**Background**

A firm that rents out farm machinery wants a battery-powered, six-rotor drone that sprays crops from a tank. Its customers are growers with small, wet or steep fields where a tractor cannot go. The drones change hands every week. They are carried in vans, knocked against tailgates, filled in a hurry and hosed down afterwards.

**Goals**

- Carry 16 L (16 kg) of spray liquid.
- Weigh no more than 20 kg ready to fly, without liquid.
- Hover with a full tank on no more than 4.4 kW.
- Lift at least 1.8 times the full take-off weight at full throttle, as a reserve for gusts.
- Spray at 5 L/min or more, and empty a full tank on one set of batteries.
- Be packed and unpacked by one person without tools.
- Let the depot exchange a damaged arm without taking the whole airframe apart.

**Constraints**

- Packed: no more than 1.2 × 1.2 m, and 0.75 m high.
- In use: no more than 2.7 m across the turning rotors, to suit the take-off pads.
- Batteries: the firm's own packs, two at a time, for a 44.4 V supply. Each is a 22.2 V, 22 Ah pack of 205 × 92 × 65 mm and 2.65 kg. The chargers take one pack at a time.
- It must stand and land on rough ground with a full tank.
- Environment: crop chemicals, dust, sun, rain and washing down.
- Volume: 300 a year.
- Cost: a middle-priced product. Cost matters, but less than days lost to repair.
- The maker is a general metal and plastics workshop. It does not stock or cut carbon fibre, and it cannot mould metal inserts into large hollow parts.

## Design

**What has to be lifted**

1. **Mass.** My estimate in kg is: frame, shells and board 2.1; six arms 3.9; six drives 6.8; landing gear 1.3; tank 2.1; packs 5.3; pump 0.7; the rest 1.2. That makes 23.4 kg, or 39.4 kg with liquid. The weight is 386 N, so each rotor hovers at 64 N. I size the arms for 150 N at one rotor.

2. **Rotors of 30 inches.** They stand on a circle of 825 mm radius, which leaves 63 mm between discs and spans 2 × (825 + 381) = 2,412 mm. Larger rotors need less power. At 36 inches with the same gap, though, the span is 2 × 977 + 914 = 2,868 mm, which is over the limit.

3. **Direct drive.** Ideal hover power over 2.74 m² of disc is 386 × √(386 / (2 × 1.225 × 2.74)) = 2.93 kW. With an assumed 60% from battery to air, that is 4.9 kW or 110 A. Each motor is rated at 3.5 N m and 6 N m peak, at 100 rpm/V. At a planned 55 A per drive, 2.44 kW × 0.6 gives about 134 N, or 2.1 times the weight in all. A gearbox would add wear and mass for no need.

**Getting 2.4 m into a van**

4. **Arms that fold down.** Arms that come off would mean parting a hose and three leads each time. On arms that swing sideways, thrust would bend the hinge's upright pin and could not close the joint. Folded down by 102°, they pack into about 1.03 × 0.96 × 0.70 m with the blade holders on. The guards then hang 84 mm above the ground, and the nozzles swing into niches under the tank. On the way the nozzles pass about 64 mm above the ground. If the drone stood 50 mm lower, that would be 14 mm, and they could touch on rough ground.

5. **Thrust closes the hinge.** The pivot lies 26 mm under the tube's axis, 440 mm from the centre. Full thrust puts 150 N × 385 mm = 58 N m on it, and this presses the moving half up into the hood. A hand-turned sleeve with a 50 × 6 square thread wedges both halves on a 1 in 10 cone. It takes out the play and holds the arm against downward loads. It comes free in four and a half turns, and no tool is needed. A latch would be quicker but would leave play.

6. **Hose and leads stay inside.** The fold stretches their path by about 26 mm × 1.78 rad = 46 mm. Three coils in the inner tube hold about 80 mm in reserve, and a nylon horn leads them round the bend.

7. **Blades fold too.** Each turns on a 6 mm pin, 39 mm from the rotor axis, and lies back along the arm. Foam holders keep the tips still on five arms; on the arm with the GPS, only the pivots' friction does. If that proves too little in a van, a sixth holder must be added.

**Arms and frame without cutting carbon fibre**

8. **Bought carbon tubes of 38 × 1.5 mm.** At the saddle the moment is 150 N × 683 mm = 102 N m. Over a section modulus of 1,510 mm³ that is 68 MPa. Stiffness decides the material: in phenolic laminate of 7 GPa, with hinge and pod taken as rigid, the rotor would rise about 64 mm at full thrust and 27 mm in hover. Carbon tube of 60 GPa holds this to 64 × 7 / 60 = 7.5 mm and 3.2 mm. It weighs 0.1 kg more than the laminate in all, where aluminium would add 0.9 kg to a drone that is already too heavy. The supplier cuts and drills the tubes, and an outer ply of glass keeps the carbon off the aluminium seats.

9. **Two plates, 46 mm apart, with a saddle for each arm.** Dowels pass the arm's moment into both plates: 106 N m / 48.5 mm = 2.2 kN, shared by four at each plate. Screws in clearance holes would slip first. The dowels press on the 2.5 mm laminate with 73 MPa at full thrust. Two at each plate would press with 146 MPa, which is too close for comfort. What the laminate bears at a hole has still to be tested, as 0.1 mm of play can load the four unevenly.

**Liquid low, packs above it**

10. **Tank between the legs.** It hangs from four eye bolts, with the packs on its back and the pump under its tail. Packs on top of the body would block the hatch and raise the centre of gravity. The filler stands ahead of the body, so a can reaches it.

11. **Six hollow drop rods.** Each puts a nozzle under a rotor, whose wash carries the spray down. The pump is rated at 8 L/min and its bypass opens at 6 bar. All hose joints lie outside the electronics.

12. **Splayed legs of 20 × 1.5 mm aluminium tube.** Standing full, with the weight shared evenly, each carries 97 N. At its socket that is at most 97 N × 172 mm = 16.7 N m, or 44 MPa. Long screws tie the sockets to both plates through posts.

**One pack, one plug**

13. The packs are wired in series through a slow 200 A fuse. Each has its own anti-spark plug on a rear leg, so it charges alone, and pulling either plug stops everything. A board between the plates feeds six keyed arm sockets of 60 A. Each controller is set to limit its current to 55 A. It cannot stop a short in the leads ahead of it, so each socket has its own 60 A fuse, soldered under the board. That this fuse breaks a short from two full packs is to be tested.

**How the pieces are made**

- Saddles, caps, hinge halves, sleeves, legs, leg sockets and leg posts: aluminium 6061-T6 extrusions, sawn and then machined. Constant sections suit 1,200 to 1,800 a year.
- Motor pods: die-cast A380. The shell is mount, housing and the controller's heat sink in one, and needs draft and even walls.
- Blades, guards, rod sockets and leg clamps: moulded PA6-GF30.
- Tank: rotationally moulded HDPE. Core pins leave 17 closed bosses, and threaded inserts are set in hot afterwards.
- Shells: vacuum-formed ABS with 4° of draft.
- Plates: routed laminate.
- Plug seats, strap anchors, GPS clamp and hose guide: printed PA12, as few are needed.
- Bought: carbon tubes cut and drilled, motor windings and magnets, 80 A controllers, sealed bearings, fuses, pump, flow meter, nozzles, flight controller, GPS and camera.

**Assembly and exchange**

1. Dowel saddles and leg posts to the lower plate and screw the saddles down; add the lower shell and the board.
2. Build motors into pods, and pods onto folding arms with hose and leads threaded.
3. Lay the arms in their saddles, clamp them and plug them in; close with the upper plate.
4. Fit leg sockets, hatch, electronics and legs, then the tank with its pump and battery plate, then the skids.
5. Test with water, close the canopy, and fit propellers and packs.

To exchange an arm, the depot takes off canopy and hatch, unplugs the arm and frees its hose. A key reaches the clamp and retaining screws through holes in the upper plate, and the tube draws out.

**Check against the brief**

- 16 L: not shown yet. I estimate 16.5 L to the brim, and a wall of nearly 4 mm instead of 3 mm would use up the difference; to be measured, and the mould deepened if it falls short.
- 20 kg without liquid: missed, at 23.4 kg. Drives, arms and frame, 12.8 kg together, must lose 3.4 kg; where has to be worked out.
- 4.4 kW in hover: missed, at about 4.9 kW. At 36 kg take-off mass it would be 4.3 kW, too near the limit to rest on an assumed 60%; it must be measured once the weight is off.
- 1.8 times the weight: 2.1 by estimate, but only for seconds, as it draws 330 A through the 200 A fuse; to be tested. Blown in flight, the fuse drops the drone; so it is a slow one, bought to bear 330 A for half a minute, as one rated above that would not guard the 250 A plugs. The flight controller has yet to be set to end full throttle before then.
- 5 L/min: within the pump's rating; to be tested with all nozzles.
- A tank on one set: met by estimate. 80% of 977 Wh hovers for 9.6 min, and spraying takes 3.2 min at 5 L/min.
- Packed size: met, 1.03 × 0.96 × 0.70 m of 1.2 × 1.2 × 0.75 m.
- Rotor span: met, 2.41 m of 2.7 m.
- Packing without tools: met where nothing under the arms stands higher than 60 mm, as the nozzles pass at 64 mm. Rougher ground stays open and needs longer legs, for which the packed height leaves about 50 mm. Whether one person manages the 23.4 kg is to be tried.
- The firm's packs, charged singly: met in length, with 206 mm between the stops for 205 mm. Whether packs and chargers can take the QS12 plugs must be asked of the firm.
- Arm exchange: met; on one arm the GPS has to be moved across as well. If a short in the arm has blown its soldered fuse, the board has to be exchanged too; it lifts out through the hatch.
- Standing full: met on even ground, with 44 MPa in legs that yield at about 240 MPa. On two legs alone it is about 89 MPa. Rough ground and hard landings are to be tested. Legs of laminate would be likely to break first there; the aluminium ones are about 0.2 kg heavier.
- Chemicals, dust, sun, rain and washing: to be tested. The motor has no seals of its own, so its bearings are bought sealed on both sides. Its steel flux ring is only blackened and needs plating against rust; the tank needs HDPE stabilised against sunlight.
- Free flight: not released until the blades are tested in bending and, at full speed, for the pull on their roots, the plates at their dowel holes and the arm fuses on a short, and until full throttle is limited in time.
- Cost: not costed; pieces and moulds have to be priced for 300 a year.

The weight and the hover power hold up delivery. The model that follows does not yet have the lighter drives, arms and frame that both of them need.

design.py (build123d, millimetres) builds the pieces and their assembly, and ends with product, the parts list, where each made piece names the folder of its shop programs. Its other words: bodies: what moves as one, the first standing still; joins: how the copies of a body hold; joints: a tree, each at 0 in the pose drawn; stops: copies that meet at the end of a range; cables: drawn only; order: each copy with the way it comes from, and how far; show: about six seconds of the product at work; carries: the load of its use; yearly: how many are made in a year; spec: the ratings, loads, sizes and flows of such a product; drives: what moves each axis; tools: tool points with their payload; balances: it walks, flies, swims or balances. Part 1 of 4:

FILE: design.py
"""Six-rotor spraying drone, 16 L, with arms that fold down and 30 inch folding propellers."""

import functools
import math

from build123d import *


# ---- Layout. Arm pieces are sized with x along the arm and z from its axis.
ARMS = 6
ARM_Z = 560                     # arm axis above the floor; the nozzles clear rough ground as the arms fold
ROTOR_R = 825
HINGE_R = 440
FOLD = 102                      # the nozzles come up into their niches under the tank
TUBE_D, TUBE_WALL = 38, 1.5
TUBE_SEAT = TUBE_D + 0.1
INNER_TUBE = (97, 423)          # from, to
OUTER_TUBE = (444, 771)
CLEAR = {3: 3.4, 4: 4.5, 5: 5.5, 6: 6.6}    # clearance holes
PITCH = {3: 0.5, 4: 0.7, 5: 0.8, 6: 1.0, 8: 1.25}
LEAD_IN = 0.5

# ---- Centre frame
PLATE_T = 2.5
FRAME_H = 23                    # half the height between the plates
PLATE_TOP = FRAME_H + PLATE_T
PLATE_R, PLATE_CORNER = 145, 40     # arm faces of the twelve-sided plates: distance and half width
HATCH_R = 72
SADDLE_X, SADDLE_L, SADDLE_W, SADDLE_POST, SADDLE_WING, SADDLE_THREAD = 92, 50, 69, 6, 7, 8
SADDLE_WEB, SADDLE_PAD = 2.5, 11
SADDLE_SCREWS = [(x, y) for x in (104, 130) for y in (-31.5, 31.5)]
SADDLE_PINS = [(x, y) for x in (112.5, 121.5) for y in (-31.5, 31.5)]     # they pass the arm's moment to the plates in shear
DOWEL_D, DOWEL_L, DOWEL_PRESS, DOWEL_SLIP = 3, 8, 0.02, 0.1
DOWEL_DEPTH = DOWEL_L - PLATE_T
CLAMP_SCREWS = [(x, y) for x in (100, 137) for y in (-24.5, 24.5)]
CLAMP_GAP, CAP_FOOT, CAP_TOP = 0.25, 8, 22.4
RETAINER_R = 117
STOP_R = INNER_TUBE[0] - 1.6    # the stud that the tube is pushed up to
POST_R, POST_D, POST_THREAD = 58, 7, 9      # hexagon bar
BOARD_R, BOARD_T, BOARD_LIFT = 66, 2, 6
BOARD_Z = -FRAME_H + BOARD_LIFT
POST_L = FRAME_H - BOARD_Z - BOARD_T
ARM_SOCKET_R, SIGNAL_SOCKET_R = 52, 36
ARM_FUSE, ARM_FUSE_R = (7, 10, 4), 43       # under the board, inward of each arm's socket
BATTERY_PADS, BATTERY_PAD_HOLE, XT60_PINS = [(-11, 14), (11, 14)], 7, (-3.6, 3.6)
TERMINAL_H, LUG_T, LUG_L, MAIN_LEAD_D = 12, 2.5, 24, 8.5
PUMP_OUTLET, MODULE_OUTLET, SIGNAL_HEADER = (-12, -14), (12, -14), (0, -1)
HOSE_R, HOSE_BEND, HOSE_GROMMET_D, HOSE_WAY_D = 76, 20, 9, 12       # where the arm hoses rise through shell and lower plate
LEAD_HOLE, LEAD_HOLE_D, LEAD_GROMMET_D = (0, 100), 24, 29
LEAD_WAYS = {"plus": (-6, 0, MAIN_LEAD_D), "minus": (6, 0, MAIN_LEAD_D), "pump": (0, 8, 4), "throttle": (-3.5, -8, 2), "meter": (0, -9.5, 2), "level": (3.5, -8, 2)}
MANIFOLD_SCREWS = [(0, -14), (0, 14)]       # the manifold and the fuse hang outside, under the shell
FUSE, FUSE_Y, FUSE_SCREWS = (56, 22, 24), 134, [(-20, 0), (20, 0)]
HATCH_SLOTS = [(0, 45), (0, -45)]
STANDOFF_L = 14

# ---- Shells
SHELL_WALL, SHELL_DRAFT, SHELL_CORNER, SEAM, PAINT_T = 2.3, 4, 7, 0.8, 0.06
SEAL_WEB, SEAL_LIP, SEAL_LIP_T = 1, 6.6, 1.5        # a rubber tee in the seam, whose lip lies inside both shells
SIDE_FACE, SLANT_FACE = 157, 167    # distances of the faces that the arms leave by
NOSE_Y, NOSE_X = -175, 38
BAND_X, CORNER_X, NOTCH, SIDE_Y = 61, 128, (145, 51), 37
DOME_TOP, DOME_RX, DOME_RY = 53, 565, 836
BAND_TOP, BAND_R, BAND_FLOOR_X, BAND_SLOPE = 48.5, 600, 53, 35
SHELL_DEPTH = PLATE_TOP + STANDOFF_L + SHELL_WALL
COLLAR_D, COLLAR_NECK, COLLAR_GROOVE, COLLAR_LIP = 52, 45, 4.4, 2.5
CANOPY_SCREW_Y, CANOPY_SCREW_Z = 96, 10
CANOPY_SCREW_SEAT = 0.13        # the formed wall is a little thicker at its rim, and is painted
BRACKET_T, BRACKET_BEND, BRACKET_W = 3.04, 3.2, 20
BRACKET_FOOT, BRACKET_LEG = 30, 18
BRACKET_HOLES = [(-23, -5), (-23, 5)]
CAMERA_Z, CAMERA_SCREW_Z, CAMERA_SCREW_X = -18, -9, 14
CAMERA_BRACKET_W, CAMERA_BRACKET_FOOT, CAMERA_BRACKET_LEG = 40, 42, 19
CAMERA_BRACKET_HOLES = [(-35, -14), (-35, 14)]
AERIAL_Y, AERIAL_Z = 74, -9
GPS_LEAD_HOLE, CAMERA_LEAD_HOLE = (-28, -18), (-27, -14)     # along the wall, height
GPS_LEAD_D = 4.5

# ---- Arm hinge; x from the pivot
PIVOT_Z, PIN_D = -26, 8
HOOD_X, HOOD_TIP = -63, 76
HOOD_W, HOOD_TOP, HOOD_BOTTOM, HOOD_EDGE = 51, 27, -36, -5
SOCKET_D, SOCKET_FLAT = 46, 7
BLOCK_X, CHEEK_X, CHEEK_ROUND = (-2, 19), -20, 4
SOCKET_LINES, LINE_W, LINE_DEPTH = (-50, -36), 0.8, 0.5
CROSS_SCREWS = (-54, -25)
KNUCKLE_D, KNUCKLE_PLAY = 42, 0.3
LUG_W, LUG_R, LUG_SHOULDER = 38, 10, -10
WEB_X = -(LUG_R - (PIVOT_Z - HOOD_BOTTOM) * math.cos(math.radians(FOLD))) / math.sin(math.radians(FOLD))    # the lug meets the web when folded
WASHER_D, WASHER_T, WASHER_SEAT, WASHER_PLAY = 16, 2.5, 1, 0.1      # friction washers, bonded into spot faces of the lug
WASHER_SEAT_D = WASHER_D + 0.2
SLOT_W = LUG_W + 2 * (WASHER_T - WASHER_SEAT + WASHER_PLAY)
HOOD_FLANK = 8                  # over the taper the hood is less than half round, so that the sleeve squeezes it onto the knuckle
LINER_X, LINER_WALL, LINER_THROAT_D, LINER_BEND = (-9.2, 9), 1.4, 16, 15     # a horn that leads hose and leads round the fold
KNUCKLE_SCREW_X = 11
THREAD_D, THREAD_ROOT, THREAD_PITCH = 50, 46, 6     # square thread, right hand
THREAD_X, THREAD_GROOVE, NUT_GROOVE = (28, 52), 2.65, 4
THREAD_LAND = 0.02              # the threading tool stays this far off the turned relief
NOSE_TAPER_X, NOSE_D = 56, 44
SLEEVE_L, SLEEVE_D, SLEEVE_RIB_D, SLEEVE_END_D, SLEEVE_RIBS = 62, 55, 58, 52, 8
SLEEVE_GUIDE_L, SLEEVE_GUIDE_D = 25, 40.7       # the collar runs on as a thin skirt, so that the sleeve cannot cock on the tube
SLEEVE_LOCKED, SLEEVE_TAKE_UP = 23, 3       # its mouth when the cone wedges, and how much further it could go
SLEEVE_THREAD, SLEEVE_RELIEF = (2, 26), 36
SLEEVE_AT = (582, 572, 578, 517, 596, 602)

# ---- Motor pod; x from the rotor axis
POD_D, POD_WALL, POD_DRAFT, POD_PIPE_WALL = 92, 1.6, 2.5, 2
POD_RIM, POD_STEP, POD_BOTTOM, POD_CUP_D, POD_ROUND = -0.1, -24, -40, 85, 5
POD_CLAMP_X, POD_NECK_X, POD_NECK_W = -97, -72, 48
POD_FLARE_R, POD_BLEND = 50, 1
POD_CLAMP_SCREWS = [(x, y) for x in (-91, -80) for y in (-26, 26)]
POD_FLANGE_T, POD_BOSS_D, POD_THREAD = 5, 6.4, 7
POD_NIP = 0.15      # the screws squeeze the tube by this much, and then the flanges seat on each other
POD_PEG_X, POD_PEG_D = -86, 5       # levels the pod and keeps it on the tube
MOTOR_SCREWS = [(x, y) for x in (-17, 17) for y in (-24, 24)]
GUARD_SCREWS = [(26, -19.5), (33, 0), (26, 19.5)]
ROD_SCREWS = [(0, -21), (0, 21)]
POD_DRAINS, POD_DRAIN_D = [(0, -32), (0, 32)], 3
LAMP_X, LAMP_HOLE, HOSE_HOLE, HOSE_BUSH_D, POD_RIB_X = -62, (-55, 13), (-48, 0), 8, -60
GUARD_TOP, GUARD_FLOOR, GUARD_FLOOR_T, GUARD_R = 13, -48, 4, (54.5, 62.5)     # inside radius at the floor and at the rail
GUARD_SPAN, GUARD_POSTS, GUARD_RAIL = 61, (-58, -29, 0, 29, 58), (4.5, 3)
GUARD_PAD_SPAN, GUARD_PAD_H = 20, 6     # the rail is deeper at its ends
ROD_D, ROD_WALL, ROD_Z = 14, 1, (-85, -225)
ROD_SOCKET_END, ROD_PORT_Z, ROD_FLANGE_T = -104, -66, 4
NOZZLE_Z, VALVE_Z, NOZZLE_CAP_Z = -207, -245, -264

# ---- Motor
BASE_BOTTOM, BASE_UNDER, BASE_TOP, BASE_SPIGOT_D, BASE_BOSS_D = -5, -1.5, 1.5, 88.4, 68
BASE_POCKETS = [((-39, 0), 48), ((39, 0), 48), ((0, -28), 26), ((0, 28), 26)]       # they leave a rib to each screw
MOTOR_POST_D, MOTOR_POST_TOP, STATOR_SEAT_D = 30, 25.5, 34
BEARING = (12, 24, 6)           # 6901-2RS, sealed on both sides, with C3 play for its two tight seats
BEARING_Z = (0, 18)
SEAT_PRESS, SHAFT_FIT, PRELOAD = 0.015, 0.01, 0.03      # the seat is N7, so as to stay tight when warm; the shaft is k5; the inner spacer is the shorter
STATOR_D, STATOR_Z, SLOTS, POLES = 81, (6, 24), 36, 40
BELL_D, BELL_TOP, BELL_SEAM, BELL_BOTTOM, RING_BORE = 88, 32, 27, 3.5, 85
BELL_INSIDE, BELL_BOSS_Z, BELL_BOSS_D = 28, 26.5, 39
BELL_VENTS, BELL_VENT_W, BELL_VENT_R, BELL_VENT_TOP = 12, 9.6, 25, 30
SHAFT_HEAD_D, SHAFT_END = 15, 0.3
PHASE_HOLE, PHASE_HOLE_D = (0, 27), 9
CONTROLLER, CONTROLLER_SCREWS = (68, 33, 15), [(-29, -10), (29, 10)]

# ---- Propeller
HUB_SCREWS = [(x, y) for x in (-11, 11) for y in (-11, 11)]
HUB_W, HUB_PAD, HUB_PAD_T, HUB_T, HUB_RIB_W = 21, 30, 3, 6, 15
BLADE_PIVOT, COVER_SCREW = 39, 24
BLADE_ROOT_D, BLADE_ROOT_T, BLADE_NECK, BLADE_PIN_D = 21, 8, 12, 6
BUSH_D, BUSH_PLAY, SHIM_D, SHIM_T = 10, 0.06, 18, 0.6        # a bronze bush is moulded into each root
RUN_OUT_X, RUN_OUT_W, RUN_OUT_T = 30, 8, 2      # the root tapers from its neck to this end inside the aerofoil
ROOT_SLOTS, ROOT_SLOT_W, ROOT_SLOT_PITCH = 3, 1.2, 5        # the neck is cored from below, behind the bush, by slots along the span
ROOT_CORE_WALL, ROOT_CORE_Z, ROOT_CORE_RAMP = 2.5, -1, 10       # beyond the neck their floors run out at this angle
TOE = 3.5                       # the folded blades lean toward each other by this
HUB_RIB_END = BLADE_PIVOT - (BLADE_ROOT_D / 2 + HUB_RIB_W / 2 * math.sin(math.radians(TOE))) / math.cos(math.radians(TOE))
STACK_TOP, STACK_PLAY = HUB_T + 2 * SHIM_T + BLADE_ROOT_T, 0.3
HUB_RIB_TOP = round(STACK_TOP + STACK_PLAY, 1)      # the cover is screwed down on the rib
CORD, CORD_ROOM, RING_SEAT_D = 2.5, 2, 12.2         # an O-ring in the cover presses on each blade's washer and gives it its friction
BLADE_PIN_L, BLADE_PIN_PRESS = 20, 0.03
BLADE_Z = BELL_TOP + HUB_T + SHIM_T + BLADE_ROOT_T / 2
COVER_T, COVER_RIB_T, COVER_RIB_W = 3, 6, 13
BLADE = [  # along the span; leading and trailing edge in plan; their heights; thickness; how square the section is
    (8, 10, -10, 0, 0, 7.4, 1), (15, 10.5, -11, 0.2, -0.3, 6.8, 0.9), (24, 12, -14, 1.2, -2, 5.9, 0.55),
    (36, 15, -19, 3, -5.5, 5, 0.2), (54, 18, -26, 6, -10, 4.6, 0), (76, 20, -29, 8, -11, 4.3, 0),
    (110, 20.5, -28, 9.5, -8, 4.1, 0), (150, 20.5, -26, 10.5, -4, 3.8, 0), (190, 19, -23, 11.5, -0.5, 3.4, 0),
    (230, 17.5, -20, 12.5, 3.5, 3, 0), (270, 15.5, -17.5, 13.5, 6.5, 2.6, 0), (305, 13, -14, 14.5, 9.5, 2.2, 0),
    (326, 11, -11.5, 15, 11, 2, 0), (344, 8.5, -8.5, 15, 12.5, 1.8, 0)]
BLADE_L, BLADE_TIP_R = 342, 11.5
BLADE_EDGE = 0.9                # the trailing edge's land
ROTOR_TURN = (2, 0, 0, 0, 0, 0)
HOLDER_T, HOLDER_GRIP = 18, 1
HOLDER_AT = {1: 522, 2: 545, 3: 580, 4: 549, 5: 520}    # arm: inner face of its foam holder

# ---- Landing gear
SKID_X, SKID_L, SKID_D, SKID_WALL = 290.2, 510, 16, 1.5
CUSHION_D, CUSHION_WALL, CUSHION_L, CUSHION_Y = 35, 10, 100, (-205, 0, 205)
SKID_Z = CUSHION_D / 2
LEG_Y, LEG_D, LEG_WALL, SPLAY = 68, 20, 1.5, 20
LEG_REACH = (ARM_Z - PLATE_TOP - SKID_Z) / math.cos(math.radians(SPLAY))    # skid axis to lower plate
LEG_TOP_X = SKID_X - LEG_REACH * math.sin(math.radians(SPLAY))
LEG_SOCKET_D, LEG_SOCKET_L, LEG_SOCKET_LUG, LEG_SOCKET_CORE, LEG_SHOULDER, LEG_BOLT = 25, 46, (21.5, 4.5), 17, 8, 28
LEG_SEAT = LEG_D + 0.1
LEG_ENDS = (11, LEG_REACH - LEG_SHOULDER)
LEG_POST_SHIFT, LEG_POST_SCREWS, LEG_POST_PINS = 2.5, [(-17, 0), (17, 0)], [(0, -6), (0, 6)]      # a post over each socket ties it to both plates
SHELL_GAP = 0.25                # each half of a split clamp stands off its middle
TEE_WALL, TEE_L, TEE_H, TEE_EARS = 2.5, 34, 48, [(-17, 41), (17, 41)]
TANK_BRACKET_AT, TANK_BRACKET_L, TANK_BRACKET_EAR, EAR_T, EYE_T = 314.2, 22, 20, 4, 6
STRAP_ANCHOR_AT, PLUG_SEAT_AT, COLLAR_H = 425.2, 468.2, 14

# ---- Tank
TANK_WALL, TANK_ROUND, TANK_EDGE, TANK_BLEND = 3, 10, 5, 4
TANK_X, TANK_FRONT, TANK_REAR = 170, -187, 246
TANK_TOP, TANK_PARTING, TANK_BOTTOM, SUMP_BOTTOM = 360, 318, 217, 156
NICHE_R, NICHE_PEAK_R, NICHE_TOP, NICHE_W = 96, 164, 250, 52        # under each arm, for the folded nozzle
BAY_X, BAY_FRONT, BAY_FLOOR = 108, -130, 325
WAIST_X, WAIST_Y, WAIST_FLOOR = 146, 112, 288
SPOUT_Y, SPOUT_D, SPOUT_TOP, SPOUT_FLARE, SPOUT_ROUND, SPOUT_END = -256, 108, 362, 11, 8, -100
SPOUT_BLEND, TANK_BROW, NECK_FOOT_D = 20, 9, 99        # the spout sweeps into the front, and one rounded edge runs round the top of both
BEAD_X, BEAD_W, BEAD_FRONT, BEAD_FLOOR = 46, 26, -88, 319
NECK_D, NECK_PITCH, NECK_TOP, NECK_BORE, NECK_SPIGOT_D = 96, 4, 383, 84, 90
FILLER_HOLE_D, CAP_RIM = NECK_SPIGOT_D + 0.2, 5.2
CAP_H, CAP_WALL, CAP_RIBS, CAP_GASKET_T, GASKET_D = 22, 2.5, 20, 2, NECK_D + 0.4
VENT_AT, VENT_D, VENT_ANGLE = (4, 30), 9, 225
BAY_INSERTS = [(x, -112) for x in (-91, 0, 91)]
PUMP_SCREWS = [(x, y) for x in (-39, 39) for y in (168, 213)]
METER_X, METER_Z, METER_SCREWS = -79, 270, (-20, 20)        # at the left, clear of the packs' way out
OUTLET_AT, SENSOR_AT, OUTLET_D = (40, 20), (-40, 20), 24
INSERT_D, INSERT_L, INSERT_FLANGE_D = {4: 8, 6: 12}, {4: 10, 6: 17}, {4: 9.5, 6: 18}      # each in a closed boss
INSERT_FLANGE, INSERT_WELL = 1.5, 1     # the well under an insert takes the melt
INSERT_PRESS, INSERT_KNURL = 0.08, 0.4      # its body and its knurl, over the boss's bore
BUTTRESS_X, BUTTRESS_W, BUTTRESS_TOP = 154, 34, 324      # they bring the side inserts out to the eye bolts
BATTERY, BATTERY_Y, BATTERY_PLATE, BATTERY_PLATE_T = (65, 205, 92), 58, (200, 205.5), 2
STOP_FOOT, STOP_H, STOP_T, STOP_HOLE, STOP_PLAY = 20, 15, 1.5, 12, 0.5      # an angle before and behind the packs
STOP_Y = BATTERY[1] / 2 + STOP_PLAY + STOP_T
STOP_SCREWS = [(x, STOP_HOLE) for x in (-91, 91)]
BATTERY_SCREWS = [(x, BATTERY_Y + way * (STOP_Y - y)) for x, y in STOP_SCREWS for way in (-1, 1)]
STRAP_Y = (BATTERY_Y - 55, BATTERY_Y + 55)
STRAP_W, STRAP_T = 25, 1.2

# ---- GPS
GPS_R, GPS_Z, MAST_D, MAST_WALL, GPS_CLAMP_W = 231, 124, 5, 1, 8


def sin(angle):
    return math.sin(math.radians(angle))


def cos(angle):
    return math.cos(math.radians(angle))


def tan(angle):
    return math.tan(math.radians(angle))


def polar(radius, angle, across=0):
    return (radius * cos(angle) - across * sin(angle), radius * sin(angle) + across * cos(angle))


def aim(point, direction):
    """The place of a piece whose z axis points along direction."""
    return Location(Plane(origin=point, z_dir=direction))


def level(z):
    return Plane.XY.offset(z)


def across(x):
    return Plane.YZ.offset(x)


def outline(points, plane=Plane.XY):
    """A polygon; a point with a third number is a corner rounded by that radius."""
    if sum(a[0] * b[1] - a[1] * b[0] for a, b in zip(points, [*points[1:], points[0]])) < 0:
        points = points[::-1]
    face = Face(Wire.make_polygon([p[:2] for p in points]))
    for x, y, radius in (p for p in points if len(p) == 3):
        face = face.fillet_2d(radius, [face.vertices().sort_by_distance((x, y, 0))[0]])
    return plane * face


def mirrored(points):
    """The whole of an outline that is given for x >= 0."""
    return [*points, *((-p[0], *p[1:]) for p in points[::-1] if p[0])]


def turned(profile, mode=Mode.ADD):
    """Revolves (radius, z) about Z."""
    return revolve(outline(profile, Plane.XZ), Axis.Z, mode=mode)


def turned_x(profile, mode=Mode.ADD):
    """Revolves (x, radius) about X."""
    return revolve(outline(profile), Axis.X, mode=mode)


def pins(plane, points, d, length, mode=Mode.ADD, draft=0):
    """Round bosses that stand on a plane; draft narrows them."""
    with Locations(*(plane.location * Pos(x, y, length / 2) for x, y in points)):
        if draft:
            far = d / 2 - abs(length) * tan(draft)
            Cone(*((d / 2, far) if length > 0 else (far, d / 2)), abs(length), mode=mode)
        else:
            Cylinder(d / 2, abs(length), mode=mode)


def holes(plane, points, d, length, draft=0):
    pins(plane, points, d, length, Mode.SUBTRACT, draft)


def tapped(plane, points, d, depth):
    """Blind threads that go in against the plane's normal, with the tap drill's run-out and point."""
    core, end = (d - PITCH[d]) / 2, depth + 3 * PITCH[d]
    hole = Solid.revolve(outline([(0, 0), (d / 2, 0), (d / 2, -depth), (core, -depth), (core, -end), (0, -end - core / tan(70))], Plane.XZ), 360, Axis.Z)
    add([plane.location * Pos(x, y) * hole for x, y in points], mode=Mode.SUBTRACT)


def dowel_holes(plane, points):
    """Reamed for a press fit, against the plane's normal; the pin stops on the drill's point."""
    radius = (DOWEL_D - DOWEL_PRESS) / 2
    hole = Solid.revolve(outline([(0, 0), (radius, 0), (radius, -DOWEL_DEPTH), (0, -DOWEL_DEPTH - radius / tan(70))], Plane.XZ), 360, Axis.Z)
    add([plane.location * Pos(x, y) * hole for x, y in points], mode=Mode.SUBTRACT)


def block(xs, ys, zs, mode=Mode.ADD):
    with Locations((sum(xs) / 2, sum(ys) / 2, sum(zs) / 2)):
        Box(abs(xs[1] - xs[0]), abs(ys[1] - ys[0]), abs(zs[1] - zs[0]), mode=mode)


def rounded(width, height, radius, plane=Plane.XY, at=(0, 0)):
    return outline([(at[0] + i * width / 2, at[1] + j * height / 2, radius) for i, j in ((1, -1), (1, 1), (-1, 1), (-1, -1))], plane)


def slot(length, width, plane=Plane.XY, at=(0, 0), angle=0):
    with BuildSketch() as sketch:
        with Locations(at):
            SlotOverall(length, width, rotation=angle)
    return plane * sketch.face()


def hexagon(flats, plane=Plane.XY, angle=0):
    return outline([polar(flats / 2 / cos(30), angle + 60 * k) for k in range(6)], plane)


def tube(d, wall, plane, length):
    pins(plane, [(0, 0)], d, length)
    holes(plane, [(0, 0)], d - 2 * wall, length)


ARM_ANGLES = [360 / ARMS * k for k in range(ARMS)]
CENTRE = [(0, 0)]


def round_arms(points):
    """Points given for one arm, repeated for all."""
    return [polar(x, angle, y) for angle in ARM_ANGLES for x, y in points]


POSTS = [polar(POST_R, angle + 30) for angle in ARM_ANGLES]
LEG_POSTS = [(i * (LEG_TOP_X + LEG_POST_SHIFT), j * LEG_Y) for i in (1, -1) for j in (-1, 1)]
LEG_SOCKET_SCREWS, LEG_PINS = ([(x + u, y + v) for x, y in LEG_POSTS for u, v in points] for points in (LEG_POST_SCREWS, LEG_POST_PINS))


# ================================================================ Shells

def slant_y(x):
    """Where the face of a slanted arm lies at this x."""
    return (SLANT_FACE - x * cos(60)) / sin(60)


SHELL_PLAN = mirrored([(NOSE_X, NOSE_Y), (BAND_X, -slant_y(BAND_X)), (CORNER_X, -slant_y(CORNER_X)), (NOTCH[0], -NOTCH[1]), (SIDE_FACE, -SIDE_Y),
                       (SIDE_FACE, SIDE_Y), NOTCH, (CORNER_X, slant_y(CORNER_X)), (BAND_X, slant_y(BAND_X))])
FLANK_ANGLE = math.degrees(math.atan2(NOTCH[0] - CORNER_X, slant_y(CORNER_X) - NOTCH[1]))
ARM_FACES = [SIDE_FACE if angle % 180 == 0 else SLANT_FACE for angle in ARM_ANGLES]


def flank(y, side):
    """A place on the seam of a flank, with x pointing out of the wall."""
    x = NOTCH[0] - (abs(y) - NOTCH[1]) * tan(FLANK_ANGLE)
    angle = math.copysign(FLANK_ANGLE, y)
    return Pos(side * x, y) * Rot(0, 0, angle if side > 0 else 180 - angle)


def on_wall(seam, z, along=0):
    """A place on the outside of the drafted wall, with z pointing out of it and x up it."""
    lean = math.copysign(SHELL_DRAFT, z)
    return seam * Location(Plane((-abs(z) * tan(SHELL_DRAFT), along, z), x_dir=(-sin(lean), 0, cos(lean)), z_dir=(cos(lean), 0, sin(lean))))


NOSE = Pos(0, NOSE_Y) * Rot(0, 0, -90)
CANOPY_FIXINGS = [flank(y, side) for side in (1, -1) for y in (-CANOPY_SCREW_Y, CANOPY_SCREW_Y)] + [Pos(x, slant_y(BAND_X)) * Rot(0, 0, 90) for x in (-17, 17)]
AERIALS = [on_wall(flank(AERIAL_Y, side), AERIAL_Z) for side in (1, -1)]
CAMERA_LEAD, GPS_LEAD = on_wall(NOSE, CAMERA_LEAD_HOLE[1], CAMERA_LEAD_HOLE[0]), on_wall(Pos(SIDE_FACE, 0), GPS_LEAD_HOLE[1], GPS_LEAD_HOLE[0])
SHELL_HOLES = [*((place, 6.5) for place in AERIALS), *((on_wall(NOSE, CAMERA_SCREW_Z, x), CLEAR[3]) for x in (-CAMERA_SCREW_X, CAMERA_SCREW_X)),
               (CAMERA_LEAD, 6.5), (GPS_LEAD, GPS_LEAD_D)]


def shell_plan(inset):
    with BuildSketch() as plan:
        add(outline([(x, y, SHELL_CORNER) for x, y in SHELL_PLAN]))
        if inset:
            offset(amount=-inset)
    return plan.face()


@functools.cache
def canopy_form(inset):
    """The canopy as a solid, less inset all over: a dome on drafted walls, with a band that dips between two ridges."""
    crown = DOME_TOP - DOME_RX
    floor, rise = BAND_TOP - inset, 20
    edge = BAND_FLOOR_X + inset * tan(BAND_SLOPE / 2)
    with BuildPart() as form:
        extrude(shell_plan(inset), DOME_TOP + 2, taper=SHELL_DRAFT)
        with BuildSketch(Plane.XZ) as arch:
            with Locations((0, crown)):
                Circle(DOME_RX - inset)
            Rectangle(2 * SIDE_FACE + 20, 200, mode=Mode.INTERSECT)
        turn = Axis((0, 0, DOME_TOP - DOME_RY), (1, 0, 0))
        revolve(arch.sketch.face().rotate(turn, -20), turn, 40, mode=Mode.INTERSECT)
        turn = Axis((0, 0, BAND_TOP - BAND_R), (1, 0, 0))
        band = outline(mirrored([(edge, floor), (edge + rise / tan(BAND_SLOPE), floor + rise)]), Plane.XZ)
        revolve(band.rotate(turn, -25), turn, 50, mode=Mode.SUBTRACT)
        creases = form.edges().filter_by(lambda e: e.length > 200).sort_by(lambda e: abs(e.center().X))
        fillet(creases[2:], 4 - inset)
        fillet(form.edges().filter_by(lambda e: e.length > 200).sort_by(lambda e: abs(e.center().X))[:2], 3 + inset)
        walls = form.faces().filter_by(lambda f: 0 < f.normal_at().Z < 0.2)
        fillet([e for wall in walls for e in wall.edges() if e.bounding_box().min.Z > 5], 4 - inset)      # the sheet would thin on a sharper edge
    return form.part


@functools.cache
def tray_form(inset):
    with BuildPart() as form:
        extrude(shell_plan(inset), -(SHELL_DEPTH - inset), taper=SHELL_DRAFT)
        fillet(form.faces().sort_by(Axis.Z)[0].edges(), 3.5 - inset)
    return form.part


def arm_openings():
    for angle, face in zip(ARM_ANGLES, ARM_FACES):
        holes(Plane((*polar(face - 10, angle), 0), z_dir=(*polar(1, angle), 0)), CENTRE, COLLAR_NECK, 15)


def make_canopy():
    with BuildPart() as canopy:
        add(canopy_form(0))
        add(canopy_form(SHELL_WALL), mode=Mode.SUBTRACT)
        split(bisect_by=level(SEAM))
        arm_openings()
        for seam in CANOPY_FIXINGS:
            holes(Plane(on_wall(seam, CANOPY_SCREW_Z)).offset(1), CENTRE, CLEAR[3], -5)
    return canopy.part


SHELL_STUDS = round_arms([(STOP_R, 0)])
LEG_WINDOW = mirrored([(5.5, -13.5, 4), (24, -5.5, 3.5), (24, 5.5, 3.5), (5.5, 13.5, 4)])      # close round the leg sockets; the gaps drain the shell
LEG_WINDOWS = [(i * (LEG_TOP_X + (SHELL_DEPTH - 1 - PLATE_TOP) * tan(SPLAY)), j * LEG_Y) for i in (1, -1) for j in (-1, 1)]
HOSE_HOLES = round_arms([(HOSE_R, 0)])
FUSE_HOLES = [(x, FUSE_Y + y) for x, y in FUSE_SCREWS]


def make_lower_shell():
    floor = level(-SHELL_DEPTH - 1)
    with BuildPart() as shell:
        add(tray_form(0))
        add(tray_form(SHELL_WALL), mode=Mode.SUBTRACT)
        arm_openings()
        holes(floor, SHELL_STUDS + MANIFOLD_SCREWS + FUSE_HOLES, CLEAR[3], 5)
        holes(floor, [LEAD_HOLE], LEAD_GROMMET_D, 5)
        holes(floor, HOSE_HOLES, HOSE_GROMMET_D, 5)
        extrude([Pos(at) * outline(LEG_WINDOW, floor) for at in LEG_WINDOWS], 5, mode=Mode.SUBTRACT)
        for place, d in SHELL_HOLES:
            holes(Plane(place).offset(1), CENTRE, d, -5)
    return shell.part


def make_seam_seal(angle):
    """The length of tee profile, as laid, between the arm at this angle and the next. Its web is squeezed between the rims, and its ends lie in the collars."""
    lip = SHELL_WALL + 0.1
    with BuildPart() as seal:
        for outer, inner, height, gap in ((0.4, lip + 0.1, SEAL_WEB, COLLAR_NECK), (lip, lip + SEAL_LIP_T, SEAL_LIP, COLLAR_D)):
            with BuildSketch():
                add(shell_plan(outer))
                add(shell_plan(inner), mode=Mode.SUBTRACT)
                add(outline([polar(gap, angle + 30), polar(300, angle, gap / 2), polar(300, angle + 60, -gap / 2)]), mode=Mode.INTERSECT)
            extrude(amount=height / 2, both=True)
    return seal.part


def angle_bracket(width, foot, leg, foot_holes, leg_holes, leg_hole_d):
    """Bent strip: the foot lies on z = 0 toward -x, and the leg rises from x = 0, leaning out as the shell's wall does."""
    lean, t = Vector(sin(SHELL_DRAFT), cos(SHELL_DRAFT)), BRACKET_T
    heel = -t * tan((90 - SHELL_DRAFT) / 2)
    top, inward = lean * leg, Vector(-lean.Y, lean.X) * t
    with BuildPart() as bracket:
        section = [(-foot, 0), (0, 0, BRACKET_BEND + t), (top.X, top.Y), (top.X + inward.X, top.Y + inward.Y), (heel, t, BRACKET_BEND), (-foot, t)]
        extrude(outline(section, Plane.XZ), width / 2, both=True)
        holes(Plane.XY, foot_holes, 3, t)
        holes(Plane((0, 0, 0), x_dir=(lean.X, 0, lean.Y), z_dir=(-lean.Y, 0, lean.X)), leg_holes, leg_hole_d, t)
    return bracket.part


CANOPY_BRACKET_HOLE = [((FRAME_H - CANOPY_SCREW_Z) / cos(SHELL_DRAFT) + SHELL_WALL * tan(SHELL_DRAFT), 0)]
CAMERA_BRACKET_HOLE = [((FRAME_H + CAMERA_SCREW_Z) / cos(SHELL_DRAFT) + SHELL_WALL * tan(SHELL_DRAFT), y) for y in (-CAMERA_SCREW_X, CAMERA_SCREW_X)]
BRACKET_INSET = SHELL_WALL + FRAME_H * tan(SHELL_DRAFT)
CANOPY_BRACKETS = [seam * Pos(-BRACKET_INSET, 0, FRAME_H) * Rot(180, 0, 0) for seam in CANOPY_FIXINGS]
CAMERA_BRACKET = NOSE * Pos(-BRACKET_INSET, 0, -FRAME_H)


def in_plan(places, points):
    return [tuple((place * Pos(x, y)).position)[:2] for place in places for x, y in points]


def make_canopy_bracket():
    return angle_bracket(BRACKET_W, BRACKET_FOOT, BRACKET_LEG, BRACKET_HOLES, CANOPY_BRACKET_HOLE, 3)


def make_camera_bracket():
    return angle_bracket(CAMERA_BRACKET_W, CAMERA_BRACKET_FOOT, CAMERA_BRACKET_LEG, CAMERA_BRACKET_HOLES, CAMERA_BRACKET_HOLE, CLEAR[3])


# ================================================================ Centre frame

def twelve_sided(distance, corner, radius, plane=Plane.XY):
    return outline([(*p, radius) for p in round_arms([(distance, -corner), (distance, corner)])], plane)


def make_upper_plate():
    with BuildPart() as plate:
        extrude(twelve_sided(PLATE_R, PLATE_CORNER, 6), PLATE_T)
        extrude(twelve_sided(HATCH_R + 1, (HATCH_R + 1) * tan(15), 11), PLATE_T, mode=Mode.SUBTRACT)
        holes(Plane.XY, round_arms(SADDLE_SCREWS) + in_plan(CANOPY_BRACKETS, BRACKET_HOLES), CLEAR[3], PLATE_T)
        holes(Plane.XY, round_arms(SADDLE_PINS), DOWEL_D + DOWEL_SLIP, PLATE_T)
        holes(Plane.XY, LEG_SOCKET_SCREWS, 4.2, PLATE_T)
        holes(Plane.XY, round_arms(CLAMP_SCREWS), 4.2, PLATE_T)     # a key reaches the clamp screws through these when an arm is changed
        holes(Plane.XY, round_arms([(RETAINER_R, 0)]), 6.5, PLATE_T)
    return plate.part


def make_lower_plate():
    with BuildPart() as plate:
        extrude(twelve_sided(PLATE_R, PLATE_CORNER, 6), PLATE_T)
        holes(Plane.XY, round_arms(SADDLE_SCREWS) + SHELL_STUDS + POSTS + in_plan([CAMERA_BRACKET], CAMERA_BRACKET_HOLES), CLEAR[3], PLATE_T)
        holes(Plane.XY, round_arms(SADDLE_PINS) + LEG_PINS, DOWEL_D + DOWEL_SLIP, PLATE_T)
        holes(Plane.XY, LEG_SOCKET_SCREWS, 4.2, PLATE_T)
        holes(Plane.XY, [LEAD_HOLE], LEAD_GROMMET_D, PLATE_T)
        holes(Plane.XY, round_arms([(HOSE_R + 1.5, 0)]), HOSE_WAY_D, PLATE_T)
    return plate.part


def make_hatch_plate():
    with BuildPart() as plate:
        extrude(twelve_sided(HATCH_R, HATCH_R * tan(15), 10), PLATE_T)
        holes(Plane.XY, POSTS, CLEAR[3], PLATE_T)
        extrude([slot(56, 10, at=at) for at in HATCH_SLOTS], PLATE_T, mode=Mode.SUBTRACT)
    return plate.part


def seat_section():
    """The tube's seat in the two halves of its clamp, with a lead-in on the lips."""
    with BuildSketch() as section:
        Circle(TUBE_SEAT / 2)
        add(outline(mirrored([(TUBE_SEAT / 2 - 0.2, -2), (TUBE_SEAT / 2 + LEAD_IN, 0), (TUBE_SEAT / 2 - 0.2, 2)])))
    return section.face()


def saddle_section():
    """A trough between two webs, which have a pad at each plate."""
    side, post = SADDLE_W / 2, SADDLE_W / 2 - SADDLE_POST
    web, pad = post + SADDLE_WEB, FRAME_H - SADDLE_PAD
    with BuildSketch() as section:
        add(outline(mirrored([(5, -FRAME_H), (13.5, -17.2), (20.8, -SADDLE_WING, 1.5), (post, -SADDLE_WING, 1.5), (post, -FRAME_H), (side, -FRAME_H), (side, -pad), (web, 3 - pad),
                              (web, pad - 3), (side, pad), (side, FRAME_H), (post, FRAME_H), (post, -CLAMP_GAP)])))
        add(seat_section(), mode=Mode.SUBTRACT)
    return section.face()


def make_root_saddle():
    with BuildPart() as saddle:
        extrude(across(SADDLE_X) * saddle_section(), SADDLE_L)
        for face in (level(FRAME_H), Plane((0, 0, -FRAME_H), x_dir=(1, 0, 0), z_dir=(0, 0, -1))):
            tapped(face, SADDLE_SCREWS, 3, SADDLE_THREAD)
            dowel_holes(face, SADDLE_PINS)
        holes(level(0), CLAMP_SCREWS, 4, -SADDLE_WING - 3)
        holes(level(-FRAME_H), [(STOP_R, 0)], 3, 5)
    return saddle.part


def root_cap_section():
    foot, top = SADDLE_W / 2 - SADDLE_POST - 0.5, CLAMP_GAP + CAP_FOOT
    with BuildSketch() as section:
        add(outline(mirrored([(foot, CLAMP_GAP), (foot, top), (20.9, top), (19.5, 11), (13.5, 17.5), (5, CAP_TOP)])))
        add(seat_section(), mode=Mode.SUBTRACT)
    return section.face()


def make_root_cap():
    with BuildPart() as cap:
        extrude(across(SADDLE_X) * root_cap_section(), SADDLE_L)
        holes(level(CLAMP_GAP), CLAMP_SCREWS, CLEAR[4], CAP_FOOT)
        holes(level(CAP_TOP), [(RETAINER_R, 0)], 3, -5)
    return cap.part


def make_hatch_post():
    with BuildPart() as post:
        extrude(hexagon(POST_D), POST_L)
        tapped(level(POST_L), CENTRE, 3, POST_THREAD)
        tapped(Plane((0, 0, 0), z_dir=(0, 0, -1)), CENTRE, 3, POST_THREAD)
    return post.part


def make_board_spacer():
    """Tapped through: it keeps its screw in the plate as a stud, so the board lifts out from above."""
    with BuildPart() as spacer:
        extrude(hexagon(POST_D), BOARD_LIFT)
        holes(Plane.XY, CENTRE, 3, BOARD_LIFT)
    return spacer.part


BOARD_CORNERS = round_arms([(BOARD_R, -BOARD_R * tan(15)), (BOARD_R, BOARD_R * tan(15))])


def make_distribution_board():
    with BuildPart() as board:
        extrude(outline(BOARD_CORNERS), BOARD_T)
        holes(Plane.XY, POSTS, 3.2, BOARD_T)
        holes(Plane.XY, round_arms([(ARM_SOCKET_R, y) for y in XT60_PINS]), 4.5, BOARD_T)
        holes(Plane.XY, BATTERY_PADS, BATTERY_PAD_HOLE, BOARD_T)
    return board.part


GPS_CLAMP_TOP, GPS_EAR = 33, -27


def make_gps_clamp():
    """A slit collar round the arm, with a socket for the mast."""
    half = GPS_CLAMP_W / 2
    with BuildPart() as clamp:
        pins(across(-half), CENTRE, TUBE_D + 6, GPS_CLAMP_W)
        block((-half, half), (-5, 5), (0, GPS_CLAMP_TOP))
        block((-half, half), (GPS_EAR - 4, 0), (-5, 5))
        holes(across(-half), CENTRE, TUBE_SEAT, GPS_CLAMP_W)
        block((-half, half), (GPS_EAR - 4, 0), (-0.75, 0.75), Mode.SUBTRACT)
        holes(level(-5), [(0, GPS_EAR)], CLEAR[3], 10)
        holes(level(GPS_CLAMP_TOP), CENTRE, MAST_D + 0.2, -11)
    return clamp.part


MAST_ENDS = (GPS_CLAMP_TOP - 11, GPS_Z + 6)


def make_gps_mast():
    with BuildPart() as mast:
        tube(MAST_D, MAST_WALL, level(MAST_ENDS[0]), MAST_ENDS[1] - MAST_ENDS[0])
    return mast.part


# ================================================================ Arms

def make_inner_tube():
    start, end = INNER_TUBE
    with BuildPart() as arm:
        tube(TUBE_D, TUBE_WALL, across(start), end - start)
        holes(Plane.XY, [(RETAINER_R, 0)], 3.2, TUBE_D)
        holes(Plane.XZ.offset(-TUBE_D), [(HINGE_R + x, 0) for x in CROSS_SCREWS], 4.2, 2 * TUBE_D)
    return arm.part


def make_outer_tube():
    start, end = OUTER_TUBE
    with BuildPart() as arm:
        tube(TUBE_D, TUBE_WALL, across(start), end - start)
        holes(Plane.XY, [(HINGE_R + KNUCKLE_SCREW_X, 0)], 4.2, -TUBE_D)
        holes(Plane.XY, [(ROTOR_R + POD_PEG_X, 0)], POD_PEG_D + 0.1, -TUBE_D)
    return arm.part


def helical_groove(inner, outer, width, first, turns):
    """Cuts a right-hand square groove about X; on +Y its middle lies at x = first."""
    section = outline([(inner, -width / 2), (outer, -width / 2), (outer, width / 2), (inner, width / 2)], Plane.XZ)
    turn = Solid.sweep(section, Wire([Edge.make_helix(THREAD_PITCH, THREAD_PITCH, inner)]), is_frenet=True)
    for k in range(turns):
        add(across(first + k * THREAD_PITCH).location * turn, mode=Mode.SUBTRACT)


NOSE_PROFILE = [(THREAD_X[0], THREAD_ROOT / 2), (THREAD_X[0], THREAD_D / 2), (THREAD_X[1], THREAD_D / 2), (THREAD_X[1], THREAD_ROOT / 2),
                (NOSE_TAPER_X, THREAD_ROOT / 2), (HOOD_TIP, NOSE_D / 2)]
GROOVE_START = THREAD_X[0] - 4


def threaded_nose(shoulder):
    """Turns the relief, the lock thread and the taper that hood and knuckle share."""
    turned_x([(shoulder, THREAD_ROOT / 2), *NOSE_PROFILE, (HOOD_TIP, 60), (shoulder, 60)], Mode.SUBTRACT)
    helical_groove(THREAD_ROOT / 2 + THREAD_LAND, THREAD_D / 2 + 0.5, THREAD_GROOVE, GROOVE_START, 5)


def hood_section():
    side = HOOD_W / 2
    return outline(mirrored([(side, HOOD_BOTTOM), (side, 12, 3), (13, HOOD_TOP, 3)]))


SOCKET_SLANT = math.degrees(math.atan2(SOCKET_FLAT, HOOD_W / 2) + math.acos(SOCKET_D / math.hypot(HOOD_W, 2 * SOCKET_FLAT)))


def socket_section(inset=0, half_width=HOOD_W / 2):
    """Round above and below, with slants that run down to a flat on each side for the cross screws."""
    radius = SOCKET_D / 2 - inset
    (x, y), flat = polar(radius, SOCKET_SLANT), (radius - half_width * cos(SOCKET_SLANT)) / sin(SOCKET_SLANT)
    with BuildSketch() as section:
        Circle(radius)
        add(outline(mirrored([(x, -y), (half_width, -flat), (half_width, flat), (x, y)])))
    return section.face()


SHOULDER_BORE, SHOULDER_EASE, CORNER = 34, 1.2, 3.4     # CORNER: what a 6.35 cutter leaves


SLOT_MOUTH = [(BLOCK_X[1] - x, way * (SLOT_W / 2 + y)) for x, y, way in ((3, 0, -1), (0, 1, -1), (0, 1, 1), (3, 0, 1))]      # leads the washers in


def hood_slot(end):
    return outline([(WEB_X, -SLOT_W / 2, CORNER), (end, -SLOT_W / 2), (end, SLOT_W / 2), (WEB_X, SLOT_W / 2, CORNER)])

def make_hinge_hood():
    side = HOOD_W / 2
    with BuildPart() as hood:
        extrude(across(CHEEK_X) * hood_section(), HOOD_TIP - CHEEK_X)
        block((CHEEK_X, BLOCK_X[0]), (-side, side), (SOCKET_FLAT, HOOD_TOP), Mode.SUBTRACT)
        extrude(across(HOOD_X) * socket_section(), BLOCK_X[0] - HOOD_X)
        threaded_nose(BLOCK_X[1])
        fillet(hood.faces().sort_by(Axis.Z)[0].edges().filter_by(Axis.Y).sort_by(Axis.X)[-1], CHEEK_ROUND)
        seat, tube_end = TUBE_SEAT / 2, INNER_TUBE[1] - HINGE_R
        turned_x([(HOOD_X, 0), (HOOD_X, seat + LEAD_IN), (HOOD_X + LEAD_IN, seat), (tube_end, seat), (tube_end, SHOULDER_BORE / 2),
                  (WEB_X - SHOULDER_EASE, SHOULDER_BORE / 2), (WEB_X, SHOULDER_BORE / 2 + SHOULDER_EASE), (WEB_X, SLOT_W / 2), (HOOD_TIP, SLOT_W / 2), (HOOD_TIP, 0)], Mode.SUBTRACT)
        extrude(hood_slot(HOOD_TIP), HOOD_BOTTOM, mode=Mode.SUBTRACT)
        block((BLOCK_X[1], HOOD_TIP), (-side, side), (HOOD_BOTTOM, HOOD_EDGE), Mode.SUBTRACT)
        block((NOSE_TAPER_X, HOOD_TIP), (-side, side), (HOOD_EDGE, HOOD_FLANK), Mode.SUBTRACT)
        extrude(outline(SLOT_MOUTH, level(HOOD_EDGE)), HOOD_BOTTOM - HOOD_EDGE, mode=Mode.SUBTRACT)
        holes(Plane.XZ.offset(-side), [(x, 0) for x in CROSS_SCREWS], 4, HOOD_W)
        holes(Plane.XZ.offset(-side), [(0, PIVOT_Z)], PIN_D, HOOD_W)
        for x in SOCKET_LINES:
            with BuildSketch(across(x)):
                Rectangle(HOOD_W + 2, SOCKET_D, align=(Align.CENTER, Align.MIN))
                add(socket_section(LINE_DEPTH, side + 2), mode=Mode.SUBTRACT)
            extrude(amount=LINE_W, mode=Mode.SUBTRACT)
    return hood.part


KNUCKLE_SHOULDER, BELLY_TOP, BELLY_D = BLOCK_X[1] + 0.5, HOOD_EDGE - 0.4, THREAD_D + 1.5
KNUCKLE_SLOPE = 14
KNUCKLE_REAR = [((KNUCKLE_D / 2 - PIVOT_Z) * tan(KNUCKLE_SLOPE) - LUG_R / cos(KNUCKLE_SLOPE), KNUCKLE_D / 2), (-LUG_R * cos(KNUCKLE_SLOPE), PIVOT_Z + LUG_R * sin(KNUCKLE_SLOPE))]


def knuckle_section():
    """A thin half ring, over a belly for the thread and the lug. The ring has play at its sides; its crown meets the hood when the arm is level."""
    radius = (SLOT_W - KNUCKLE_PLAY) / 2
    with BuildSketch() as section:
        Circle(BELLY_D / 2)
        with Locations((0, BELLY_TOP)):
            Rectangle(BELLY_D, BELLY_D, align=(Align.CENTER, Align.MIN), mode=Mode.SUBTRACT)
        with Locations((0, KNUCKLE_PLAY / 2)):
            Circle(radius)
        add(outline(mirrored([(radius, BELLY_TOP), (radius, KNUCKLE_PLAY / 2)])))
        add(outline(mirrored([(LUG_W / 2, PIVOT_Z - LUG_R, 3), (LUG_W / 2, BELLY_TOP)])))
    return section.face()


def knuckle_side():
    """Seen from the side: the rear slopes down to the round of the lug."""
    with BuildSketch() as side:
        add(outline([*KNUCKLE_REAR, (0, PIVOT_Z - LUG_R), (HOOD_TIP, PIVOT_Z - LUG_R), (HOOD_TIP, KNUCKLE_D / 2)]))
        with Locations((0, PIVOT_Z)):
            Circle(LUG_R)
    return side.face()


def lug_face():
    """What is cut back on each side of the lug, for the washer."""
    return outline([(-3 * LUG_R, -BELLY_D), (KNUCKLE_SHOULDER, -BELLY_D), (KNUCKLE_SHOULDER, LUG_SHOULDER, CORNER), (-3 * LUG_R, LUG_SHOULDER)])


def make_hinge_knuckle():
    with BuildPart() as knuckle:
        extrude(across(-LUG_R) * knuckle_section(), HOOD_TIP + LUG_R)
        extrude(Plane.XZ * knuckle_side(), BELLY_D, both=True, mode=Mode.INTERSECT)
        threaded_nose(KNUCKLE_SHOULDER)
        for way in (1, -1):
            block((-LUG_R, KNUCKLE_SHOULDER), (way * (SLOT_W - KNUCKLE_PLAY) / 2, way * BELLY_D), (-BELLY_D, 0), Mode.SUBTRACT)
            extrude(Plane.XZ.offset(-way * LUG_W / 2) * lug_face(), BELLY_D, dir=(0, way, 0), mode=Mode.SUBTRACT)
            holes(Plane.XZ.offset(-way * LUG_W / 2), [(0, PIVOT_Z)], WASHER_SEAT_D, way * WASHER_SEAT)
        seat = TUBE_SEAT / 2
        turned_x([(-LUG_R, 0), (-LUG_R, seat), (HOOD_TIP - LEAD_IN, seat), (HOOD_TIP, seat + LEAD_IN), (HOOD_TIP, 0)], Mode.SUBTRACT)
        holes(Plane.XZ.offset(-LUG_W), [(0, PIVOT_Z)], PIN_D, 2 * LUG_W)
        holes(level(-10), [(KNUCKLE_SCREW_X, 0)], 4, -30)
    return knuckle.part


LINER_CENTRE = Vector(LINER_THROAT_D / 2 + LINER_BEND, OUTER_TUBE[0] - HINGE_R + 1)


def horn(bend, radius):
    """The point at this radius on an arc about the middle of the liner's bend."""
    return (radius, LINER_CENTRE.Y - math.sqrt(bend ** 2 - (LINER_CENTRE.X - radius) ** 2))


def make_hinge_liner():
    """Its skirt is bonded in the knuckle against the tube's end. The horn covers both edges and bends the hose no tighter than 18."""
    (mouth, end), skirt, butt, throat = LINER_X, TUBE_D / 2, OUTER_TUBE[0] - HINGE_R, LINER_THROAT_D / 2
    lip = (LINER_CENTRE.X - math.sqrt(LINER_BEND ** 2 - (LINER_CENTRE.Y - mouth) ** 2), mouth)
    back, root = LINER_BEND - LINER_WALL, horn(LINER_BEND - LINER_WALL, skirt - LINER_WALL - 0.2)
    with BuildPart() as liner:
        with BuildSketch(Plane.XZ):
            with BuildLine():
                ThreePointArc(horn(LINER_BEND, throat), horn(LINER_BEND, throat + 4), lip)
                Polyline(lip, (skirt, mouth), (skirt - 0.13, butt), (skirt - LINER_WALL, butt), root)
                ThreePointArc(root, horn(back, throat + 4), (throat + LINER_WALL, LINER_CENTRE.Y))
                Polyline((throat + LINER_WALL, LINER_CENTRE.Y), (throat + LINER_WALL - 0.1, end), (throat + 0.1, end), horn(LINER_BEND, throat))
            make_face()
        revolve(axis=Axis.Z)
    return liner.part


PIN_L, PIN_PLAY, PIN_CHAMFER, PIN_THREAD = HOOD_W - 1, 0.04, 0.8, 12


def make_hinge_pin():
    """A little shorter than the hood is wide, so that its screws draw the cheeks onto the washers."""
    with BuildPart() as pin:
        pins(level(-PIN_L / 2), CENTRE, PIN_D - PIN_PLAY, PIN_L)
        chamfer(pin.edges().filter_by(GeomType.CIRCLE), PIN_CHAMFER)
        tapped(level(PIN_L / 2), CENTRE, 5, PIN_THREAD)
        tapped(Plane((0, 0, -PIN_L / 2), z_dir=(0, 0, -1)), CENTRE, 5, PIN_THREAD)
    return pin.part


def sleeve_section():
    with BuildSketch() as section:
        Circle(SLEEVE_D / 2)
        rib = outline([(SLEEVE_D / 2 - 1, -4), (SLEEVE_RIB_D / 2, -1.5), (SLEEVE_RIB_D / 2, 1.5), (SLEEVE_D / 2 - 1, 4)])
        add([rib.rotate(Axis.Z, 360 / SLEEVE_RIBS * k) for k in range(SLEEVE_RIBS)])
    return section.face()


SLEEVE_BORE, SLEEVE_MAJOR, SLEEVE_COLLAR = THREAD_ROOT + 0.4, THREAD_D + 0.6, TUBE_D + 0.3
SLEEVE_FLOOR, SLEEVE_TAPER = HOOD_TIP + SLEEVE_TAKE_UP - SLEEVE_LOCKED, 16
SLEEVE_END = SLEEVE_FLOOR + SLEEVE_GUIDE_L
NOSE_TAPER = (THREAD_ROOT - NOSE_D) / (HOOD_TIP - NOSE_TAPER_X)     # 1 in 10, which locks itself
SLEEVE_CONE = [THREAD_ROOT + 0.02 - NOSE_TAPER * (SLEEVE_LOCKED + x - NOSE_TAPER_X) for x in (SLEEVE_RELIEF, SLEEVE_FLOOR)]
NUT_START = GROOVE_START + THREAD_PITCH / 2 - SLEEVE_LOCKED - 2 * THREAD_PITCH


def make_lock_sleeve():
    """Screws over hood and knuckle and wedges their noses together; its collar guides it along the tube."""
    with BuildPart() as sleeve:
        extrude(across(0) * sleeve_section(), SLEEVE_L)
        turned_x([(SLEEVE_L - SLEEVE_TAPER, SLEEVE_RIB_D / 2), (SLEEVE_L, SLEEVE_END_D / 2), (SLEEVE_L, SLEEVE_RIB_D), (SLEEVE_L - SLEEVE_TAPER, SLEEVE_RIB_D)], Mode.SUBTRACT)
        pins(across(SLEEVE_L), CENTRE, SLEEVE_GUIDE_D, SLEEVE_END - SLEEVE_L)
        bore, major = SLEEVE_BORE / 2, SLEEVE_MAJOR / 2
        turned_x([(0, 0), (0, major), (SLEEVE_THREAD[0] - 1, major), (SLEEVE_THREAD[0] + 1, bore), (SLEEVE_THREAD[1], bore), (SLEEVE_THREAD[1], major), (SLEEVE_RELIEF, major),
                  (SLEEVE_RELIEF, SLEEVE_CONE[0] / 2), (SLEEVE_FLOOR, SLEEVE_CONE[1] / 2), (SLEEVE_FLOOR, SLEEVE_COLLAR / 2), (SLEEVE_END, SLEEVE_COLLAR / 2), (SLEEVE_END, 0)], Mode.SUBTRACT)
        helical_groove(bore - 0.5, major - THREAD_LAND, NUT_GROOVE, NUT_START, 6)
    return sleeve.part


# ================================================================ Motor pod

def pod_plan(inset):
    """A circle that flares into the neck for the tube."""
    radius, flare, neck = POD_D / 2 - inset, POD_FLARE_R + inset, POD_NECK_W / 2 - inset
    centre = Vector(-math.sqrt((radius + flare) ** 2 - (neck + flare) ** 2), neck + flare)
    touch, end = centre.normalized() * radius, POD_NECK_X + inset
    with BuildSketch() as plan:
        with BuildLine():
            ThreePointArc((touch.X, -touch.Y), (radius, 0), (touch.X, touch.Y))
            RadiusArc((touch.X, touch.Y), (centre.X, neck), flare)
            Polyline((centre.X, neck), (end, neck), (end, -neck), (centre.X, -neck))
            RadiusArc((centre.X, -neck), (touch.X, -touch.Y), flare)
        make_face()
    return plan.face()


def pod_tub(inset):
    """The pod as a solid, less inset all over."""
    with BuildPart() as tub:
        extrude(level(POD_RIM) * pod_plan(inset), POD_STEP + inset - POD_RIM, taper=POD_DRAFT)
        pins(level(POD_STEP + inset), CENTRE, POD_CUP_D - 2 * inset, POD_BOTTOM - POD_STEP, draft=POD_DRAFT)
        fillet(tub.faces().filter_by(Plane.XY).sort_by(Axis.Z)[1].edges(), POD_BLEND)
        fillet(tub.faces().sort_by(Axis.Z)[0].edges(), POD_ROUND - inset)
    return tub.part


def half_pipe(face, way, end):
    """Half of the tube clamp with its flanges, on one side of the joint at z = face."""
    xs, ys = zip(*POD_CLAMP_SCREWS)
    with BuildPart() as pipe:
        pins(across(POD_CLAMP_X), CENTRE, TUBE_D + 2 * POD_PIPE_WALL, end - POD_CLAMP_X)
        extrude(rounded(20, 2 * max(ys) + 9, 4, level(face), (sum(xs) / 4, 0)), way * POD_FLANGE_T, taper=POD_DRAFT)
        split(bisect_by=Plane((0, 0, face), z_dir=(0, 0, way)))
        split(bisect_by=Plane((POD_CLAMP_X, 0, face), z_dir=(cos(POD_DRAFT), 0, -way * sin(POD_DRAFT))))
    return pipe.part


TOWER_D, TOWER_BORE, TOWER_HEAD, CORE_DRAFT = 12.6, 9.6, 3, 1.7
POD_FLOOR = POD_BOTTOM + POD_WALL
POD_THREADS = [(POD_CLAMP_SCREWS, POD_RIM, POD_RIM - POD_THREAD), (ROD_SCREWS, POD_BOTTOM + POD_THREAD, POD_BOTTOM),      # places, top and bottom
               (GUARD_SCREWS, POD_FLOOR, GUARD_FLOOR), (CONTROLLER_SCREWS, POD_FLOOR, POD_FLOOR - POD_THREAD)]


def pod_casting():
    with BuildPart() as pod:
        add(pod_tub(0))
        add(half_pipe(POD_RIM, -1, POD_NECK_X + 2))
        add(pod_tub(POD_WALL), mode=Mode.SUBTRACT)
        extrude(outline([(POD_RIB_X - 1.4, POD_STEP + 1), (POD_RIB_X + 1.4, POD_STEP + 1), (POD_RIB_X + 0.7, POD_RIM), (POD_RIB_X - 0.7, POD_RIM)], Plane.XZ), POD_NECK_W / 2 - 1.3, both=True)
        holes(across(POD_CLAMP_X - 1), CENTRE, TUBE_D, POD_RIB_X + 3 - POD_CLAMP_X)
        pins(level(-TUBE_D / 2 - 0.5), [(POD_PEG_X, 0)], POD_PEG_D, TUBE_WALL + 0.5, draft=3)
        pins(level(POD_FLOOR), MOTOR_SCREWS, TOWER_D, BASE_BOTTOM - POD_FLOOR, draft=CORE_DRAFT)
        holes(level(POD_BOTTOM), MOTOR_SCREWS, TOWER_BORE, BASE_BOTTOM - TOWER_HEAD - POD_BOTTOM, draft=CORE_DRAFT)
        holes(level(BASE_BOTTOM), MOTOR_SCREWS, CLEAR[4], -TOWER_HEAD)
        pins(level(POD_FLOOR), ROD_SCREWS, POD_BOSS_D, POD_THREAD - POD_WALL, draft=3)
        pins(level(POD_BOTTOM), GUARD_SCREWS, POD_BOSS_D + 0.6, GUARD_FLOOR - POD_BOTTOM, draft=3)
        pins(level(POD_BOTTOM), CONTROLLER_SCREWS, POD_BOSS_D, POD_WALL - POD_THREAD, draft=3)
        pins(level(POD_RIM - POD_FLANGE_T), POD_CLAMP_SCREWS, POD_BOSS_D, POD_FLANGE_T - POD_THREAD, draft=3)
        holes(level(POD_BOTTOM), POD_DRAINS, POD_DRAIN_D, POD_WALL)
        holes(level(POD_STEP), [LAMP_HOLE], 4, POD_WALL)
        holes(level(POD_STEP), [HOSE_HOLE], HOSE_BUSH_D, POD_WALL)
    return pod.part


def make_pod_shell():
    """The motor's mount, and the heat sink of the controller on its floor: all of its outside lies in the rotor's wash."""
    with BuildPart() as pod:
        add(pod_casting())
        for points, top, bottom in POD_THREADS:
            holes(level(top), points, 3, bottom - top)
    return pod.part
